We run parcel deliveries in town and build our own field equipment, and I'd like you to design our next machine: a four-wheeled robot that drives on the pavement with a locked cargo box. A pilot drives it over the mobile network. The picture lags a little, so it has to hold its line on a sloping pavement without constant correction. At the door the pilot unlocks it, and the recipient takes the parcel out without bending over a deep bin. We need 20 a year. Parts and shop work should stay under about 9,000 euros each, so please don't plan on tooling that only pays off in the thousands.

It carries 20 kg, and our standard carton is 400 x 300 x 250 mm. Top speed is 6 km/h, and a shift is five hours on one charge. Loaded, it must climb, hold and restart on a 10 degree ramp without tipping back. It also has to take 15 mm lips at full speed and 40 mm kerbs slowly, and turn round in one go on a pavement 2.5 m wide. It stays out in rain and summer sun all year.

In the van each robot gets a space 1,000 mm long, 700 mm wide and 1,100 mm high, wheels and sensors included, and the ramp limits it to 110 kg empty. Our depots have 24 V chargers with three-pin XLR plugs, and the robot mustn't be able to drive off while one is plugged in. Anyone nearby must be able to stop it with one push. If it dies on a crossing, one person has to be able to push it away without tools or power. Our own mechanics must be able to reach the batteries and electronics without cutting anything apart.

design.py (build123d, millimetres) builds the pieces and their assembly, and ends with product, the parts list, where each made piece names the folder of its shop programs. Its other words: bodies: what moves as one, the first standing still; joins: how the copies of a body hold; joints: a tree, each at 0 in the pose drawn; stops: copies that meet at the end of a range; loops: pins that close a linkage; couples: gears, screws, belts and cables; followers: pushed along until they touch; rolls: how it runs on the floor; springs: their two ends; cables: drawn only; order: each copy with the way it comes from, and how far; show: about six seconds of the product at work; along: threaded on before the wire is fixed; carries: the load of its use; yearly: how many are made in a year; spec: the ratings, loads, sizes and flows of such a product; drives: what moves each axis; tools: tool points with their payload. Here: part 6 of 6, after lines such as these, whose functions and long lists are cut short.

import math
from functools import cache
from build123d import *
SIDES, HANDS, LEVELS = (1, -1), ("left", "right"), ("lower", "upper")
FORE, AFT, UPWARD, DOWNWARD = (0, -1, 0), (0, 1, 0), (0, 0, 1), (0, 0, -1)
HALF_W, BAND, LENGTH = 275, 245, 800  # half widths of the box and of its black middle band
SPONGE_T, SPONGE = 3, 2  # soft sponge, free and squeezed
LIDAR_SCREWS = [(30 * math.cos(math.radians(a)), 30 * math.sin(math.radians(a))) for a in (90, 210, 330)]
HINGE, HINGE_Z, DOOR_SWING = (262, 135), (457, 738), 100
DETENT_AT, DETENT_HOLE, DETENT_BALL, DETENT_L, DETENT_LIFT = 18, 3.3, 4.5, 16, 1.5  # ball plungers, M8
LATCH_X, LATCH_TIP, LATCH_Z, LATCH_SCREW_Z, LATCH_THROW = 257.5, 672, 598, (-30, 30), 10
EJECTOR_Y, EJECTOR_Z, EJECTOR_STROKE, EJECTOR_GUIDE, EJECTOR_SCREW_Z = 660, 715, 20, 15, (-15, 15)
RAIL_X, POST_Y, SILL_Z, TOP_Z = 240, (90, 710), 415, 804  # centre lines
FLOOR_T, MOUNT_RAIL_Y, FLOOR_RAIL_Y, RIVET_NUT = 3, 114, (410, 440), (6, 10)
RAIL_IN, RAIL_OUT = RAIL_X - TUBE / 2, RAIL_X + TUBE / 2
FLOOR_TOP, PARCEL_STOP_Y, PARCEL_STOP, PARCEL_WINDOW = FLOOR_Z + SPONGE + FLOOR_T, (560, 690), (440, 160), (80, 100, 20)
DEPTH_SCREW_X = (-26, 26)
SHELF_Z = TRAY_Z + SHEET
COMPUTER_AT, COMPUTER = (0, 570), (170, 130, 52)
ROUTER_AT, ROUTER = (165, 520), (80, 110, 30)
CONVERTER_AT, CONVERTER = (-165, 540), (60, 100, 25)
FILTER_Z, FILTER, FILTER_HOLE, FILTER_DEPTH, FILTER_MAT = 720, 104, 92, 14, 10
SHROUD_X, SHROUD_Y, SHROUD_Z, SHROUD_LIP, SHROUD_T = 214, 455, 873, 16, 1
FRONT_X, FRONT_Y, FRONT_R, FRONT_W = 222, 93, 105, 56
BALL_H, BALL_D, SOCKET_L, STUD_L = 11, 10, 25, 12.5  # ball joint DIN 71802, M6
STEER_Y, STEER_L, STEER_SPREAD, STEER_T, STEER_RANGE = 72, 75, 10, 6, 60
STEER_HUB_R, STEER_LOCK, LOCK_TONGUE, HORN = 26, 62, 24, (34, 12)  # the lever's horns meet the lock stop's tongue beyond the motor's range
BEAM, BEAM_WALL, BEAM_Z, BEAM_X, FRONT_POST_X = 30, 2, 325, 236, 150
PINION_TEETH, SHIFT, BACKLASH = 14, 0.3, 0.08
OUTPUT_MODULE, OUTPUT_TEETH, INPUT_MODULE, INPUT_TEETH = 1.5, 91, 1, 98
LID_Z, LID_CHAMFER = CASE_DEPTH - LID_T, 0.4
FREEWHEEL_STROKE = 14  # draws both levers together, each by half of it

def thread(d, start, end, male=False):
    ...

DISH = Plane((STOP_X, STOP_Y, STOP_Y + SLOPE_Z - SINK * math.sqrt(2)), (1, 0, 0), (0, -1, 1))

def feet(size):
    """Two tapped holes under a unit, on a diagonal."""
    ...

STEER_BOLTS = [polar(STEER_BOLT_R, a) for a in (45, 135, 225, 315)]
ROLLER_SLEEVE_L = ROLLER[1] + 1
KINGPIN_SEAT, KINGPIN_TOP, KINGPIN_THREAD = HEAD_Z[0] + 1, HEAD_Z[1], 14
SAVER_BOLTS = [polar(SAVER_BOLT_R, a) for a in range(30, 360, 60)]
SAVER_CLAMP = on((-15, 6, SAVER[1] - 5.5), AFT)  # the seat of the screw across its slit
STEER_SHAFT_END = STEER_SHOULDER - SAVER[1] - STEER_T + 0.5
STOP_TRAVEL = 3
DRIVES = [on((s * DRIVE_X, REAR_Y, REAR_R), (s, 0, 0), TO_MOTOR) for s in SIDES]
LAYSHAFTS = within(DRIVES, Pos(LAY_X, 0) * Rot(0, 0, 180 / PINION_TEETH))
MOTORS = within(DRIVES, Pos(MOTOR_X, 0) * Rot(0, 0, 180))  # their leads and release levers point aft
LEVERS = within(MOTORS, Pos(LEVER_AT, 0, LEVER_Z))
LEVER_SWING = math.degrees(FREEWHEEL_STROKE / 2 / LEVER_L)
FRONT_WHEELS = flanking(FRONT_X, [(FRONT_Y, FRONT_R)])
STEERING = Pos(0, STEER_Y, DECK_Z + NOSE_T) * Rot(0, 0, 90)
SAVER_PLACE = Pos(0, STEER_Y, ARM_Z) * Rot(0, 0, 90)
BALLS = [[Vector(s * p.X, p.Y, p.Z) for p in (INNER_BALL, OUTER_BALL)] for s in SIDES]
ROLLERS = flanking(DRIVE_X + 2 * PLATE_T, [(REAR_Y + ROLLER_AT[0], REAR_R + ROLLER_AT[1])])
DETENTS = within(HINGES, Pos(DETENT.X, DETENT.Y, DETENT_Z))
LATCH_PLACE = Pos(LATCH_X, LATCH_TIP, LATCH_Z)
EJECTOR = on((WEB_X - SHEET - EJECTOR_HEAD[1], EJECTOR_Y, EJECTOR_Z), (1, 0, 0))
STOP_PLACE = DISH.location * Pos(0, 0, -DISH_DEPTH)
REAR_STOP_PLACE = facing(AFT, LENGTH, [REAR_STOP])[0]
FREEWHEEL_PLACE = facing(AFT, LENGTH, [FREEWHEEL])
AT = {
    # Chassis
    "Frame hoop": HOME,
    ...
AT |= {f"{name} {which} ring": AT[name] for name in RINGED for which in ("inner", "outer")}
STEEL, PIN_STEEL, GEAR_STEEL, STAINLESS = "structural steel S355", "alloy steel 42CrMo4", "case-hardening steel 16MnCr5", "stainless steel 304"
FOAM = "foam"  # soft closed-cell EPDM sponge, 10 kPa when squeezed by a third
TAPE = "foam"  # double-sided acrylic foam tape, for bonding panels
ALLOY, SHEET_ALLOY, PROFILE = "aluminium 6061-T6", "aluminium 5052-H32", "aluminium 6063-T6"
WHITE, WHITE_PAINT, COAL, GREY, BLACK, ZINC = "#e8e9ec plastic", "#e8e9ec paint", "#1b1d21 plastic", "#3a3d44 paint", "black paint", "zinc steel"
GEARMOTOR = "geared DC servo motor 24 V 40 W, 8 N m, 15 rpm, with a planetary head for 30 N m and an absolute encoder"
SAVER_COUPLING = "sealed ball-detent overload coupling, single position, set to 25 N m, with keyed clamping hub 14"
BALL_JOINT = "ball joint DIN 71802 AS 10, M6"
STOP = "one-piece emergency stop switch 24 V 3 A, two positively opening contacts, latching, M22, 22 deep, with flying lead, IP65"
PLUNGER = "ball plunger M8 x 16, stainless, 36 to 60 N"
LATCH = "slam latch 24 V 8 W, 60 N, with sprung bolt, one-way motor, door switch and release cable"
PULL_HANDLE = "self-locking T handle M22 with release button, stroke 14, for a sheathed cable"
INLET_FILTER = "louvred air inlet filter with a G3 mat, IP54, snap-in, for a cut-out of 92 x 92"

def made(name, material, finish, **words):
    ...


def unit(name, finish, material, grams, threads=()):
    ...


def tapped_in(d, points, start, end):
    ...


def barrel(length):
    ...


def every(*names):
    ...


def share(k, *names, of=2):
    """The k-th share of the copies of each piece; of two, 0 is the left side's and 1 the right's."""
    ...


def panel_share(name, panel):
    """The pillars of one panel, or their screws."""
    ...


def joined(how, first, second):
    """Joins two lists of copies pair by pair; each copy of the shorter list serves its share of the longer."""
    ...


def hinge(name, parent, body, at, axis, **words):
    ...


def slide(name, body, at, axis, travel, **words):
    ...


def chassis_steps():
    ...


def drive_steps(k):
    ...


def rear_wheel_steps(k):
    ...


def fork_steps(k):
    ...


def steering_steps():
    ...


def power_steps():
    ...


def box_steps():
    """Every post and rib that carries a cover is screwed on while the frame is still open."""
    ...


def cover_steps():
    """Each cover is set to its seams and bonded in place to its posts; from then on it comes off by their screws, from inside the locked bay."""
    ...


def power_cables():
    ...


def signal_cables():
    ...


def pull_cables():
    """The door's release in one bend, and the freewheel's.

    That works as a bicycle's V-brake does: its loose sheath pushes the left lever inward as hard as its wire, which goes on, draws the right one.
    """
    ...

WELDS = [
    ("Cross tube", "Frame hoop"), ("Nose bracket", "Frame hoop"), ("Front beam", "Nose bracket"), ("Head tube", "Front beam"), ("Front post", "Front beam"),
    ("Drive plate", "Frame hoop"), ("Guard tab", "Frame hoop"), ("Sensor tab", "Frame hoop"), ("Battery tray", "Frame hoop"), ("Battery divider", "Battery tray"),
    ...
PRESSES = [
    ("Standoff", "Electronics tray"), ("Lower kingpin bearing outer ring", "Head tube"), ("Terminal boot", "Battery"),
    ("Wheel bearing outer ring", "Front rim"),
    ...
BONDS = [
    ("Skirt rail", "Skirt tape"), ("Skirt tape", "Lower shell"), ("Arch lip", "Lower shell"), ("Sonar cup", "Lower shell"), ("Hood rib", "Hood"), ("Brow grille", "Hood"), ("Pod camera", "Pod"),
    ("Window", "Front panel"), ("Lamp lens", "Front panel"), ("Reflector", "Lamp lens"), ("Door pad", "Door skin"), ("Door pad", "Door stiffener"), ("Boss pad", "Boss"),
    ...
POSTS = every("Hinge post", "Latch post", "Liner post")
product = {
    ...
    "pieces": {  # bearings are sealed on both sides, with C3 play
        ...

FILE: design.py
        "Anti-tip wheel": unit("nylon wheel 60 x 22, plain bore 12", "black plastic", "PA6", 48),
        "Anti-tip washer": {"bought": "ISO7089 M8"},
        "Anti-tip screw": {"bought": "ISO7380 M8x45"},
        "Anti-tip nut": {"bought": "ISO7040 M8"},
        # Rear wheels
        "Wheel key": unit("parallel key DIN 6885 A 5 x 5 x 28", "steel", "steel C45", 5),
        "Wheel hub": made("Wheel hub", STEEL, ZINC),
        "Rear rim": made("Rear rim", STEEL, "light grey paint"),
        "Rear tyre": unit("foam-filled tyre 2.50-9, block tread", "#a9a9a6 rubber", "rubber", 1700),
        "Wheel screw": {"bought": "ISO4762 M6x12"},
        "Bead screw": {"bought": "ISO4762 M6x12"},
        "Bead nut": {"bought": "ISO7040 M6"},
        "Hub washer": unit("heavy washer DIN 6340 M8", "zinc steel", "steel", 11),
        "Hub screw": {"bought": "ISO4762 M8x20"},
        "Wheel disc": made("Wheel disc", "PA12", WHITE_PAINT),
        "Disc seal": made("Disc seal", FOAM, "black foam"),
        # Forks and front wheels
        "Fork": made("Fork", STEEL, BLACK),
        "Crown doubler": made("Crown doubler", STEEL, BLACK),
        "Kingpin": made("Kingpin", PIN_STEEL, BLACK, threads=[thread(10, (0, 0, KINGPIN_TOP + KINGPIN_THREAD), (0, 0, KINGPIN_TOP), True)]),
        "Steering arm": made("Steering arm", STEEL, BLACK),
        "Lower kingpin bearing inner ring": {"bought": "BEARING 6804"},
        "Lower kingpin bearing outer ring": {"bought": "BEARING 6804"},
        "Upper kingpin bearing inner ring": {"bought": "BEARING 6001"},
        "Upper kingpin bearing outer ring": {"bought": "BEARING 6001"},
        "Kingpin nut": {"bought": "ISO7040 M10"},
        "Front rim": made("Front rim", ALLOY, "aluminium"),
        "Front tyre": unit("foam-filled tyre 2.50-4, ribbed", "#a9a9a6 rubber", "rubber", 620),
        "Rim sleeve": made("Rim sleeve", ALLOY, "aluminium"),
        "Rim screw": {"bought": "ISO4762 M6x20", "finish": "zinc steel"},
        "Rim nut": {"bought": "ISO7040 M6"},
        "Wheel bearing inner ring": {"bought": "BEARING 608"},
        "Wheel bearing outer ring": {"bought": "BEARING 608"},
        "Hub spacer": made("Hub spacer", STAINLESS, "stainless steel"),
        "Axle spacer": made("Axle spacer", STAINLESS, "stainless steel"),
        "Axle bolt": unit("hexagon bolt ISO 4014 M8 x 90, 8.8", "zinc steel", "steel", 40, [thread(8, (0, 0, -68), (0, 0, -90), True)]),
        "Axle nut": {"bought": "DIN1587 M8"},
        # Steering
        "Steering motor": unit(GEARMOTOR, "black paint", "steel", 1250, tapped_in(5, STEER_BOLTS, 0, 10)),
        "Steering shaft": unit(GEARMOTOR, "steel", "steel", 120, tapped_in(5, [(0, 0)], STEER_SHAFT_END, STEER_SHAFT_END + 14)),
        "Steering motor screw": {"bought": "ISO7380 M5x12"},
        "Saver hub": unit(SAVER_COUPLING, "blackened steel", "steel", 220, [thread(4, *((SAVER_CLAMP * Pos(0, 0, -run)).position for run in (6.5, 24)))]),
        "Saver flange": unit(SAVER_COUPLING, "blackened steel", "steel", 130, tapped_in(4, SAVER_BOLTS, 0, 10)),
        "Steering lever": made("Steering lever", STEEL, BLACK),
        "Saver screw": {"bought": "ISO4762 M4x14"},
        "Saver clamp screw": {"bought": "ISO4762 M4x20"},
        "Lever washer": unit("washer 5.3 x 20 x 1.5", "zinc steel", "steel", 3),
        "Lever screw": {"bought": "ISO4762 M5x12"},
        "Ball stud": unit(BALL_JOINT, "zinc steel", "steel", 9, [thread(6, (0, 0, -BALL_H), (0, 0, -BALL_H - STUD_L), True)]),
        "Ball socket": unit(BALL_JOINT, "zinc steel", "steel", 16, [thread(6, (SOCKET_L, 0, 0), (SOCKET_L - 13, 0, 0))]),
        "Ball stud nut": {"bought": "ISO7040 M6"},
        "Tie rod": made("Tie rod", STEEL, ZINC),
        "Rod nut": {"bought": "ISO4035 M6"},
        # Box frame
        "Sill rail": made("Sill rail", PROFILE, "aluminium"),
        "Top rail": made("Top rail", PROFILE, "aluminium"),
        "Cross rail": made("Cross rail", PROFILE, "aluminium"),
        "Floor rail": made("Floor rail", PROFILE, "aluminium"),
        "Front mount rail": made("Front mount rail", PROFILE, "aluminium"),
        "Rear mount rail": made("Rear mount rail", PROFILE, "aluminium"),
        "Hinge post": made("Hinge post", PROFILE, "aluminium"),
        "Latch post": made("Latch post", PROFILE, "aluminium"),
        "Liner post": made("Liner post", PROFILE, "aluminium"),
        "Front floor": made("Front floor", SHEET_ALLOY, "aluminium"),
        "Rear floor": made("Rear floor", SHEET_ALLOY, "aluminium"),
        "Parcel stop": made("Parcel stop", SHEET_ALLOY, "aluminium"),
        "Floor seal": made("Floor seal", FOAM, "black foam"),
        "Front bulkhead": made("Front bulkhead", SHEET_ALLOY, "aluminium"),
        "Rear bulkhead": made("Rear bulkhead", SHEET_ALLOY, "aluminium"),
        "Side seal": made("Side seal", FOAM, "black foam"),
        "Liner": made("Liner", SHEET_ALLOY, "aluminium"),
        "Electronics tray": made("Electronics tray", SHEET_ALLOY, "aluminium"),
        "Partition seal": made("Partition seal", FOAM, "black foam"),
        "Shroud": made("Shroud", SHEET_ALLOY, "aluminium"),
        "Air duct": made("Air duct", "PA12", "black plastic"),
        "Rivet nut": unit("blind rivet nut M4 with a spacer head 9 x 2", "zinc steel", "steel", 2, tapped_in(4, [(0, 0)], SPONGE, -RIVET_NUT[1])),
        "Floor screw": {"bought": "ISO7380 M4x12"},
        "Bulkhead screw": {"bought": "TAPPING 4.2x9.5"},
        "Liner screw": {"bought": "TAPPING 4.2x9.5"},
        "Tray screw": {"bought": "TAPPING 4.2x9.5"},
        "Crush sleeve": made("Crush sleeve", STAINLESS, "stainless steel"),
        "Box washer": {"bought": "ISO7089 M8"},
        "Box screw": {"bought": "ISO7380 M8x30"},
        # Electronics
        "Computer": unit("video and navigation computer 12 V 30 W with inertial unit", "black paint", "aluminium 6063-T6", 1400, tapped_in(4, feet(COMPUTER), 0, 8)),
        "Router": unit("5G router with satellite receiver 12 V 6 W", "dark grey paint", "aluminium 6063-T6", 350, tapped_in(4, feet(ROUTER), 0, 8)),
        "Converter": unit("DC converter 24 V to 12 V, 8 A", "aluminium", "aluminium 6063-T6", 250, tapped_in(4, feet(CONVERTER), 0, 8)),
        "Unit screw": {"bought": "ISO7380 M4x8"},
        "Antenna": unit("self-adhesive 5G and satellite antenna", "black plastic", "ABS", 70),
        "Safety board": made("Safety board", "FR4", "green plastic"),
        "Standoff": {"bought": "STANDOFF M3x10"},
        "Board screw": {"bought": "ISO7380 M3x6"},
        "Board cover": made("Board cover", "PA12", "black plastic"),
        "Board cover screw": {"bought": "TAPPING 4.2x13"},
        "Front cable entry": made("Front cable entry", FOAM, "black foam"),
        "Rear cable entry": made("Rear cable entry", FOAM, "black foam"),
        "Fan": unit("fan 60 x 25, 12 V 3 W", "black plastic", "PBT-GF30", 70),
        "Fan screw": {"bought": "TAPPING 4.2x38"},
        "Duct gasket": made("Duct gasket", FOAM, "black foam"),
        "Air filter": unit(INLET_FILTER, "black plastic", "ASA", 60),
        "Filter mat": unit(INLET_FILTER, "white felt", "felt", 3),
        "Speaker": unit("USB loudspeaker 5 V 3 W, self-adhesive, IP65", "black plastic", "ABS", 40),
        "Depth camera": unit("stereo depth camera 5 V 3 W", "black paint", "aluminium 6063-T6", 180, tapped_in(4, [(x, 0) for x in DEPTH_SCREW_X], 0, 8)),
        "Depth camera screw": {"bought": "ISO7380 M4x8"},
        # Covers
        "Lower shell": made("Lower shell", "ASA", WHITE),
        "Left shell": made("Left shell", "ASA", WHITE),
        "Right shell": made("Right shell", "ASA", WHITE),
        "Side rib": made("Side rib", "ASA", WHITE),
        "Front panel": made("Front panel", "ASA", COAL),
        "Hood": made("Hood", "ASA", COAL),
        "Brow grille": made("Brow grille", "ASA", COAL),
        "Roof": made("Roof", "ASA", COAL),
        "Rear panel": made("Rear panel", "ASA", COAL),
        "Tail rim": made("Tail rim", "ASA", COAL),
        "Tail upright": made("Tail upright", "ASA", COAL),
        "Tail rib": made("Tail rib", "ASA", COAL),
        "Roof seal": made("Roof seal", FOAM, "black foam"),
        "Side ledge": made("Side ledge", "ASA", COAL),
        "Gutter": made("Gutter", "ASA", COAL),
        "Hood ledge": made("Hood ledge", "PA12", "black plastic"),
        "Stop prop": made("Stop prop", "PA12", "black plastic"),
        "Skirt rail": made("Skirt rail", SHEET_ALLOY, "aluminium"),
        "Skirt tape": made("Skirt tape", TAPE, "black foam"),
        "Wheel liner": made("Wheel liner", "ASA", COAL),
        "Skirt screw": {"bought": "TAPPING 4.2x13"},
        "Arch lip": made("Arch lip", "PA12", WHITE_PAINT),
        "Sonar cup": made("Sonar cup", "PA12", "black plastic"),
        "Boss": made("Boss", ALLOY, "aluminium"),
        "Boss pad": made("Bond pad", "rubber CR", "black rubber"),
        "Boss screw": {"bought": "ISO7380 M5x12"},
        "Liner boss": made("Liner boss", ALLOY, "aluminium"),
        "Liner boss pad": made("Bond pad", "rubber CR", "black rubber"),
        "Liner boss screw": {"bought": "ISO7380 M5x12"},
        "Pillar": made("Pillar", ALLOY, "aluminium"),
        "Pillar screw": {"bought": "ISO7380 M5x12"},
        "Hood rib": made("Hood rib", "PA12", "black plastic"),
        "Rib screw": {"bought": "TAPPING 4.2x16"},
        "Pod": made("Pod", "PA12", WHITE_PAINT),
        "Pod gasket": made("Pod gasket", "rubber EPDM", "black rubber"),
        "Pod screw": {"bought": "TAPPING 2.9x13"},
        "Pod camera": unit("bullet camera 5 V 1 W, IP67", "black plastic", "ABS", 12),
        "Camera": unit("wide-angle camera 5 V 1 W, IP67", "dark grey plastic", "ABS", 30),
        "Sonar": unit("ultrasonic sensor 24 V 0.5 W, LIN, IP67", "black plastic", "PBT-GF30", 18),
        "Window": made("Window", "acrylic", "#15171a plastic"),
        "Lamp lens": made("Lamp lens", "acrylic", "clear"),
        "Reflector": made("Reflector", "PA12", "silver paint"),
        "Lamp board": made("Lamp board", "FR4", "white plastic"),
        "Lamp screw": {"bought": "TAPPING 2.9x9.5"},
        "Lamp gasket": made("Lamp gasket", FOAM, "black foam"),
        "Lamp boss": made("Boss", ALLOY, "aluminium"),
        "Lamp housing screw": {"bought": "ISO7380 M5x12"},
        "Lamp housing": made("Lamp housing", "PA12", "black plastic"),
        "Lamp grommet": unit("cable grommet 4 x 8", "black rubber", "rubber EPDM", 1),
        "Stop switch": unit(STOP, "black plastic", "PA6-GF30", 35, barrel(22)),
        "Stop button": unit(STOP, "#d0201c plastic", "PC", 12),
        "Tail lamp": unit("LED tail lamp with amber turn signal 24 V 2 W, M22", "red plastic", "PC", 35, barrel(16)),
        "Key switch": unit("key switch 24 V 5 A, M22", "chrome", "zinc", 60, barrel(22)),
        "Charge socket": unit("XLR charging socket 24 V 8 A with drive inhibit pin and cap, M22", "black plastic", "PA6-GF30", 25, barrel(22)),
        "Release lock": unit("key lock M22 with a drum and a side entry for a sheathed cable", "chrome", "zinc", 60, barrel(22)),
        "Freewheel guide": unit(PULL_HANDLE, "zinc steel", "zinc", 70, barrel(22)),
        "Freewheel handle": unit(PULL_HANDLE, "yellow plastic", "PA6-GF30", 20),
        "Panel nut": unit("panel nut M22 x 1", "black plastic", "PA6-GF30", 2, tapped_in(22, [(0, 0)], 0, 5)),
        "Number plate": made("Number plate", SHEET_ALLOY, WHITE_PAINT),
        "Plate screw": {"bought": "ISO7380 M4x10"},
        "Plate nut": {"bought": "ISO10511 M4"},
        "Lidar": unit("lidar 12 V 8 W, IP67", "#1c1e22 plastic", "aluminium 6061-T6", 420, tapped_in(4, LIDAR_SCREWS, 0, 8)),
        "Lidar gasket": made("Lidar gasket", "rubber EPDM", "black rubber"),
        "Lidar screw": {"bought": "ISO7380 M4x10"},
        # Door
        "Door skin": made("Door skin", "ASA", WHITE),
        "Door stiffener": made("Door stiffener", SHEET_ALLOY, "aluminium"),
        "Door pad": made("Bond pad", "rubber CR", "black rubber"),
        "Strike plate": made("Strike plate", STAINLESS, "stainless steel"),
        "Strike screw": {"bought": "ISO7380 M4x6"},
        "Door spacer": made("Door spacer", "ASA", COAL),
        "Door rebate": made("Door rebate", "ASA", COAL),
        "Door sill": made("Door sill", SHEET_ALLOY, "aluminium"),
        "Door lintel": made("Door lintel", SHEET_ALLOY, "aluminium"),
        "Door jamb": made("Door jamb", SHEET_ALLOY, "aluminium"),
        "Jamb screw": {"bought": "TAPPING 4.2x9.5"},
        "Door seal": made("Door seal", FOAM, "black foam"),
        "Hinge block": made("Hinge block", ALLOY, "aluminium"),
        "Hinge arm": made("Hinge arm", STAINLESS, "stainless steel"),
        "Hinge pin": unit("coiled spring pin ISO 8750 5 x 35", "stainless steel", "stainless spring steel 301", 4),
        "Stop pin": unit("coiled spring pin ISO 8750 4 x 35", "stainless steel", "stainless spring steel 301", 3),
        "Detent": unit(PLUNGER, "stainless steel", STAINLESS, 4, [thread(8, (0, 0, 0), (0, 0, DETENT_L), True)]),
        "Detent ball": unit(PLUNGER, "stainless steel", "stainless steel 420", 0.4),
        "Hinge screw": {"bought": "ISO7380 M5x16"},
        "Door screw": {"bought": "ISO7380 M4x10"},
        "Latch": unit(LATCH, "zinc steel", "steel", 190, [thread(4, (RAIL_OUT - LATCH_X, POST_Y[1] - LATCH_TIP, z), (RAIL_OUT - LATCH_X + 12, POST_Y[1] - LATCH_TIP, z)) for z in LATCH_SCREW_Z]),
        "Latch bolt": unit(LATCH, "steel", "steel", 40),
        "Latch screw": {"bought": "ISO7380 M4x12"},
        "Ejector block": made("Ejector block", "PA12", "black plastic"),
        "Ejector pin": unit("headed pin 6 x 60 with a groove for DIN 6799", "stainless steel", STAINLESS, 14),
        "Ejector spring": made("Ejector spring", STAINLESS, "stainless steel"),
        "Ejector clip": {"bought": "DIN6799 5"},
        "Ejector screw": {"bought": "TAPPING 4.2x13"},
    },
    "bodies": {
        "frame": ["Frame hoop-1"],
        "steering shaft": every("Steering shaft", "Saver hub", "Saver clamp screw", "Lever washer", "Lever screw"),
        "lever": every("Saver flange", "Steering lever", "Saver screw") + every("Ball stud", "Ball stud nut")[::2],
        "door": every("Door skin", "Door pad", "Door stiffener", "Strike plate", "Strike screw", "Hinge arm", "Door screw"),
        "ejector": every("Ejector pin", "Ejector clip"),
        **{f"{name} detent ball": [copy] for name, copy in zip(LEVELS, every("Detent ball"))},
        "latch bolt": ["Latch bolt-1"],
        "stop button": ["Stop button-1"],
        "rear stop button": ["Stop button-2"],
        "freewheel handle": ["Freewheel handle-1"],
        **{
            f"{hand} {body}": copies
            for k, hand in enumerate(HANDS)
            for body, copies in {
                "rear wheel": share(k, "Output shaft", "Output gear", "Output gear key", "Output bearing inner ring", "Tail bearing inner ring", "Seal sleeve", "Wheel key")
                + share(k, "Wheel hub", "Rear rim", "Rear tyre", "Wheel screw", "Bead screw", "Bead nut", "Hub washer", "Hub screw", "Wheel disc", "Disc seal"),
                "anti-tip wheel": share(k, "Anti-tip wheel"),
                "layshaft": share(k, "Layshaft", "Input gear", "Input gear key", "Layshaft bearing inner ring"),
                "rotor": share(k, "Armature", "Brake disc", "Encoder hub"),
                "brake lever": share(k, "Brake lever"),
                "fork": share(k, "Fork", "Crown doubler", "Kingpin", "Steering arm", "Lower kingpin bearing inner ring", "Upper kingpin bearing inner ring", "Kingpin nut", "Wheel bearing inner ring", "Hub spacer", "Axle spacer", "Axle bolt", "Axle nut") + share(k, "Ball stud", "Ball stud nut")[1::2],
                "front wheel": share(k, "Front rim", "Rim sleeve", "Front tyre", "Rim screw", "Rim nut", "Wheel bearing outer ring"),
                "tie rod": share(k, "Tie rod", "Rod nut", "Ball socket"),
            }.items()
        },
    },
    # Welds are MIG on steel and TIG on aluminium. Rigid covers are bonded with methacrylate, rubber pads with toughened cyanoacrylate; sponge, tape and gaskets stick by their own backing.
    # Screws in tapped metal and the dome nuts go on with medium thread locker, and gear lids, grease plugs, bulkheads, liner and air duct on liquid gasket; neither is drawn
    "joins": [
        *(join for how, pairs in (("weld", WELDS), ("press", PRESSES), ("glue", BONDS)) for a, b in pairs for join in joined(how, every(a), every(b))),
        *joined("weld", every("Post plug"), every("Front post") + 2 * ["Frame hoop-1"]),
        *joined("weld", ["Battery tray-1"], ["Cross tube-1"]),
        *joined("weld", ["Cross rail-1"], every("Sill rail")),
        *joined("weld", ["Door sill-1"], ["Sill rail-1"]),
        *joined("weld", ["Door lintel-1"], ["Top rail-1"]),
        *joined("weld", 2 * every("Floor rail"), every("Sill rail")),
        *joined("weld", POSTS, every("Sill rail")),
        *joined("weld", POSTS, every("Top rail")),
        *joined("weld", 2 * every("Cross rail")[1:], every("Top rail")),
        *joined("crimp", every("Rivet nut"), every("Front mount rail", "Floor rail", "Rear mount rail")),  # the bulge under the wall isn't drawn
        *joined("glue", every("Battery pad"), 2 * ["Battery tray-1"] + every("Battery divider", "Battery strap")),
        *joined("glue", ["Floor seal-1"], every("Sill rail")),
        *joined("glue", every("Side seal"), every("Front bulkhead", "Rear bulkhead")),
        *joined("glue", ["Hood ledge-1"], ["Hood ledge-2"]),
        *joined("glue", 2 * every("Tail rib"), every("Tail upright")),
        *(join for name in ("Boss pad", "Side ledge", "Gutter") for join in joined("glue", every(name), every("Left shell", "Right shell"))),
        *(join for panel, name in (("front", "Front panel"), ("rear", "Rear panel"), ("roof", "Roof")) for join in joined("glue", panel_share("Pillar", panel), every(name))),
        *joined("glue", every("Camera"), every("Left shell", "Right shell", "Front panel", "Rear panel")),
        *joined("glue", every("Sonar"), every("Sonar cup") + 2 * ["Front panel-1"] + 2 * ["Rear panel-1"]),
        *joined("snap", every("Wheel disc"), every("Rear rim")[1::2]),
        *joined("snap", every("Air filter"), every("Rear panel")),
        *joined("clamp", every("Saver hub"), every("Steering shaft")),
    ],
    "joints": [
        hinge("steering", "frame", "steering shaft", STEERING.position, UPWARD, range=[-STEER_RANGE, STEER_RANGE], after={"saver": 0}),
        hinge("saver", "steering shaft", "lever", SAVER_PLACE.position, UPWARD, range=[-STEER_LOCK, STEER_LOCK], after={"steering": 0}, holds_by=every("Saver hub", "Saver flange")),
        *(
            joint
            for k, (hand, s) in enumerate(zip(HANDS, SIDES))
            for joint in (
                hinge(f"{hand} drive", "frame", f"{hand} rear wheel", DRIVES[k].position, (1, 0, 0)),
                hinge(f"{hand} layshaft", "frame", f"{hand} layshaft", LAYSHAFTS[k].position, (1, 0, 0)),
                hinge(f"{hand} rotor", "frame", f"{hand} rotor", (MOTORS[k] * Pos(0, 0, LID_Z)).position, (1, 0, 0)),
                hinge(f"{hand} brake lever", "frame", f"{hand} brake lever", LEVERS[k].position, LEVERS[k].y_axis.direction, range=[0, LEVER_SWING]),
                hinge(f"{hand} kingpin", "frame", f"{hand} fork", (s * FRONT_X, FRONT_Y, BEAM_Z), UPWARD),
                hinge(f"{hand} front wheel", f"{hand} fork", f"{hand} front wheel", FRONT_WHEELS[k].position, (1, 0, 0)),
                hinge(f"{hand} anti-tip wheel", "frame", f"{hand} anti-tip wheel", (ROLLERS[k] * Pos(0, 0, ROLLER_SLEEVE_L / 2)).position, (1, 0, 0)),
                hinge(f"{hand} tie rod", "lever", f"{hand} tie rod", BALLS[k][0], UPWARD),
            )
        ),
        hinge("door", "frame", "door", (*HINGE, HINGE_Z[0]), DOWNWARD, range=[0, DOOR_SWING], after={"latch": LATCH_THROW}, holds_by=["Detent ball-1", "Hinge arm-1"]),
        slide("latch", "latch bolt", LATCH_PLACE.position, AFT, LATCH_THROW),
        slide("ejector", "ejector", EJECTOR.position, (1, 0, 0), EJECTOR_STROKE),
        *(slide(f"{name} detent", f"{name} detent ball", place.position, UPWARD, DETENT_LIFT) for name, place in zip(LEVELS, DETENTS)),
        slide("stop", "stop button", STOP_PLACE.position, -DISH.z_dir, STOP_TRAVEL, holds_by=["Stop switch-1", "Stop button-1"]),
        slide("rear stop", "rear stop button", REAR_STOP_PLACE.position, FORE, STOP_TRAVEL, holds_by=["Stop switch-2", "Stop button-2"]),
        slide("freewheel", "freewheel handle", FREEWHEEL_PLACE[0].position, AFT, FREEWHEEL_STROKE, holds_by=every("Freewheel guide", "Freewheel handle")),
    ],
    "stops": [
        *({"joint": "saver", "at": s * STEER_LOCK, "between": ["Steering lever-1", "Lock stop-1"]} for s in SIDES),
        {"joint": "door", "at": DOOR_SWING, "between": ["Hinge arm-1", "Stop pin-1"]},
        {"joint": "door", "at": 0, "between": ["Door skin-1", "Door seal-1"]},
        {"joint": "ejector", "at": EJECTOR_STROKE, "between": ["Ejector clip-1", "Ejector block-1"]},
    ],
    "followers": [
        {"joint": "ejector", "between": ["Ejector pin-1", "Door stiffener-1"], "toward": 1},
        *({"joint": f"{name} detent", "between": share(k, "Detent ball", "Hinge arm"), "toward": -1} for k, name in enumerate(LEVELS)),
    ],
    "springs": [{"copy": "Ejector spring-1", "from": ["frame", list(AT["Ejector spring"][0].position)], "to": ["ejector", list(EJECTOR.position)]}],
    "loops": [{"type": "ball", "between": [f"{hand} tie rod", f"{hand} fork"], "at": list(BALLS[k][1]), "axis": list(UPWARD)} for k, hand in enumerate(HANDS)],
    "couples": [
        couple
        for k, hand in enumerate(HANDS)
        for couple in (
            {"follows": f"{hand} layshaft", "drive": f"{hand} drive", "ratio": -OUTPUT_TEETH / PINION_TEETH, "between": share(k, "Layshaft", "Output gear")},
            {"follows": f"{hand} rotor", "drive": f"{hand} layshaft", "ratio": -INPUT_TEETH / PINION_TEETH, "between": share(k, "Armature", "Input gear")},
            {"follows": f"{hand} brake lever", "drive": "freewheel", "ratio": LEVER_SWING / FREEWHEEL_STROKE, "cable": True},
        )
    ],
    # 0.49 N m at 3900 rpm through 45.5 : 1 with 92 % gives 20.5 N m at 514 degrees a second, which is 6 km/h; 30 A give 55 N m.
    # 117 kg ask 19.5 N m of each wheel on 10 degrees, and 25 while the controller's ramp adds 0.5 m/s2; each brake holds 91.
    # With 20 kg against the parcel stop, the centre of mass lies 141 ahead of the rear axle and 385 high, and tips at 20 degrees.
    #   On 10 degrees the steered wheels keep 188 N, and 137 N under that ramp. The controller keeps to 2 km/h astern.
    #   If the front lifts all the same, the anti-tip wheels land after 14.6 degrees, with the centre of mass still 13 ahead of the tyres: it drops back.
    # With the freewheel handle out both brakes stand open and the drives are barred; about 40 N then push it on the level.
    # A kerb of 20 at full speed, or of 50 at 3 km/h, puts up to 1.3 kN on a front axle. That is 135 MPa in the doubled crown and 220 in the kingpin,
    #   and 2.5 kN on the 6804, which is its static rating; the head tube yields at 2.2 kN on the axle.
    # Met at 30 degrees, these kerbs put 17 and 36 N m on the steering lever. The gearhead bears 30; the coupling lets go at 25, with 66 MPa on its key,
    #   and the lock stop catches the lever. The controller sees the slip in its yaw rate, stops, and sweeps the motor until the coupling falls in.
    # At full lock the inner wheel stands at 56 degrees and the outer at 35, which runs on a radius of 820; steering at rest asks 5 N m.
    # Seal and ejector load the latch's bolt with 47 N; drawing it against these and its own spring takes 38 N, and a push of 90 N slams the door.
    #   The strike meets the bevel with 3.7 to spare. The seal bends the jamb by 0.2, which leaves it squeezed by 28 %.
    # 50 N move the ribbed rear panel by 0.7 at the charging socket and 1.8 at its lower edge, and the right shell by 0.6 at the seam and 1.8 between its ribs.
    "drives": [
        *({"joint": f"{hand} drive", "by": share(k, "Motor stator", "Armature"), "rated": 20.5, "peak": 55, "speed": 514, "brake": True} for k, hand in enumerate(HANDS)),
        {"joint": "steering", "by": ["Steering motor-1", "Steering shaft-1"], "rated": 8, "peak": 15, "speed": 90},
        {"joint": "latch", "by": ["Latch-1", "Latch bolt-1"], "rated": 60, "peak": 80, "speed": 24},
    ],
    "tools": [{"on": "Front floor-1", "at": [0, LENGTH / 2, FLOOR_TOP], "payload_kg": 20}],
    "carries": [{"on": every("Front floor", "Rear floor"), "newtons": 200}],
    "rolls": {"along": list(FORE), "wheels": [[f"{hand} {joint}", f"{tyre}-{k + 1}"] for k, hand in enumerate(HANDS) for joint, tyre in (("drive", "Rear tyre"), ("front wheel", "Front tyre"))]},
    # 24 V traction rail, 60 A: two batteries in series through the breaker; fuse, two contactors in series, power module (10 mm2, red and black).
    #   The power module drives both motors (2 x 40 A, 30 A drawn at peak), both brakes (0.4 A each) and the steering motor (4 A at peak),
    #   and reads both motor encoders, the steering encoder and both floor sensors. It charges its capacitors from the control rail before the contactors close.
    #   Each brake is fed through its release switch and an auxiliary contact of each contactor, so it falls in with either, even while the turning motors feed the module.
    # The fuse block hangs on the main fuse ahead of the contactors; its minus bar goes back to the power module. The charging socket has its 10 A fuse.
    #   A charger's plug ties the socket's third pin to minus. That bars the power module at its inhibit plug and, through the trunk, holds both contactors off.
    # 24 V control rail, 5 A: from the block's other fuse through the key switch to the power module's logic, and on through the orange trunk,
    #   with CAN, both coil lines, both mirror contacts and the inhibit line, to the safety board.
    #   Its outputs: two contactor coils (0.2 A each, each in series with one contact of each stop switch; either cuts all drives and drops the brakes),
    #   latch (0.35 A, one way only), headlamp (0.15 A), tail lamps (0.1 A), left and right turn signal (0.05 A each).
    #   Its inputs: both stop channels and both mirror contacts, which must agree before it starts; charger; door switch (no driving while the door is open);
    #   and six sonars on one LIN bus. CAN has a suppressor at each of its two sockets; only leads with the same pin-out have the same plug.
    # 12 V rail, 8 A: from the converter to the computer, which feeds the router, the lidar and the fan.
    # 5 V rails: the computer's USB ports for seven cameras and the speaker (0.6 A); the safety board's own regulator for its controller.
    # Each lead is tied to the frame every 150 mm and has a plug where its panel comes off; ties and those plugs aren't drawn
    "cables": [*power_cables(), *signal_cables(), *pull_cables()],
    "order": [
        *chassis_steps(), *drive_steps(0), *drive_steps(1), *steering_steps(), *fork_steps(0), *fork_steps(1), *power_steps(),
        *box_steps(), *cover_steps(), *rear_wheel_steps(0), *rear_wheel_steps(1),
    ],
    "show": [
        {"light": True, "seconds": 0.3},
        {"move": {"roll": 500}, "seconds": 1.4},
        {"move": {"steering": -45, "saver": 0}, "seconds": 0.6},
        {"move": {"steering": 45, "saver": 0}, "seconds": 1},
        {"move": {"steering": 0, "saver": 0}, "seconds": 0.6},
        {"move": {"latch": LATCH_THROW}, "seconds": 0.5},
        {"move": {"door": DOOR_SWING}, "seconds": 0.9},
        {"move": {"door": 0}, "seconds": 0.7},
        {"move": {"latch": 0}, "seconds": 0.5},
    ],
    # Driving half the time it draws 120 W, which takes five hours to use three quarters of a charge.
    "spec": {
        "grams": 85000, "volts": 24, "watts": 500, "run_hours": 5,
        "flows": [{"of": "air", "in": [0, LENGTH - 2 * FILTER_DEPTH, FILTER_Z], "out": [0, SHROUD_Y + 10, SHELF_Z + 25]}],
    },
}
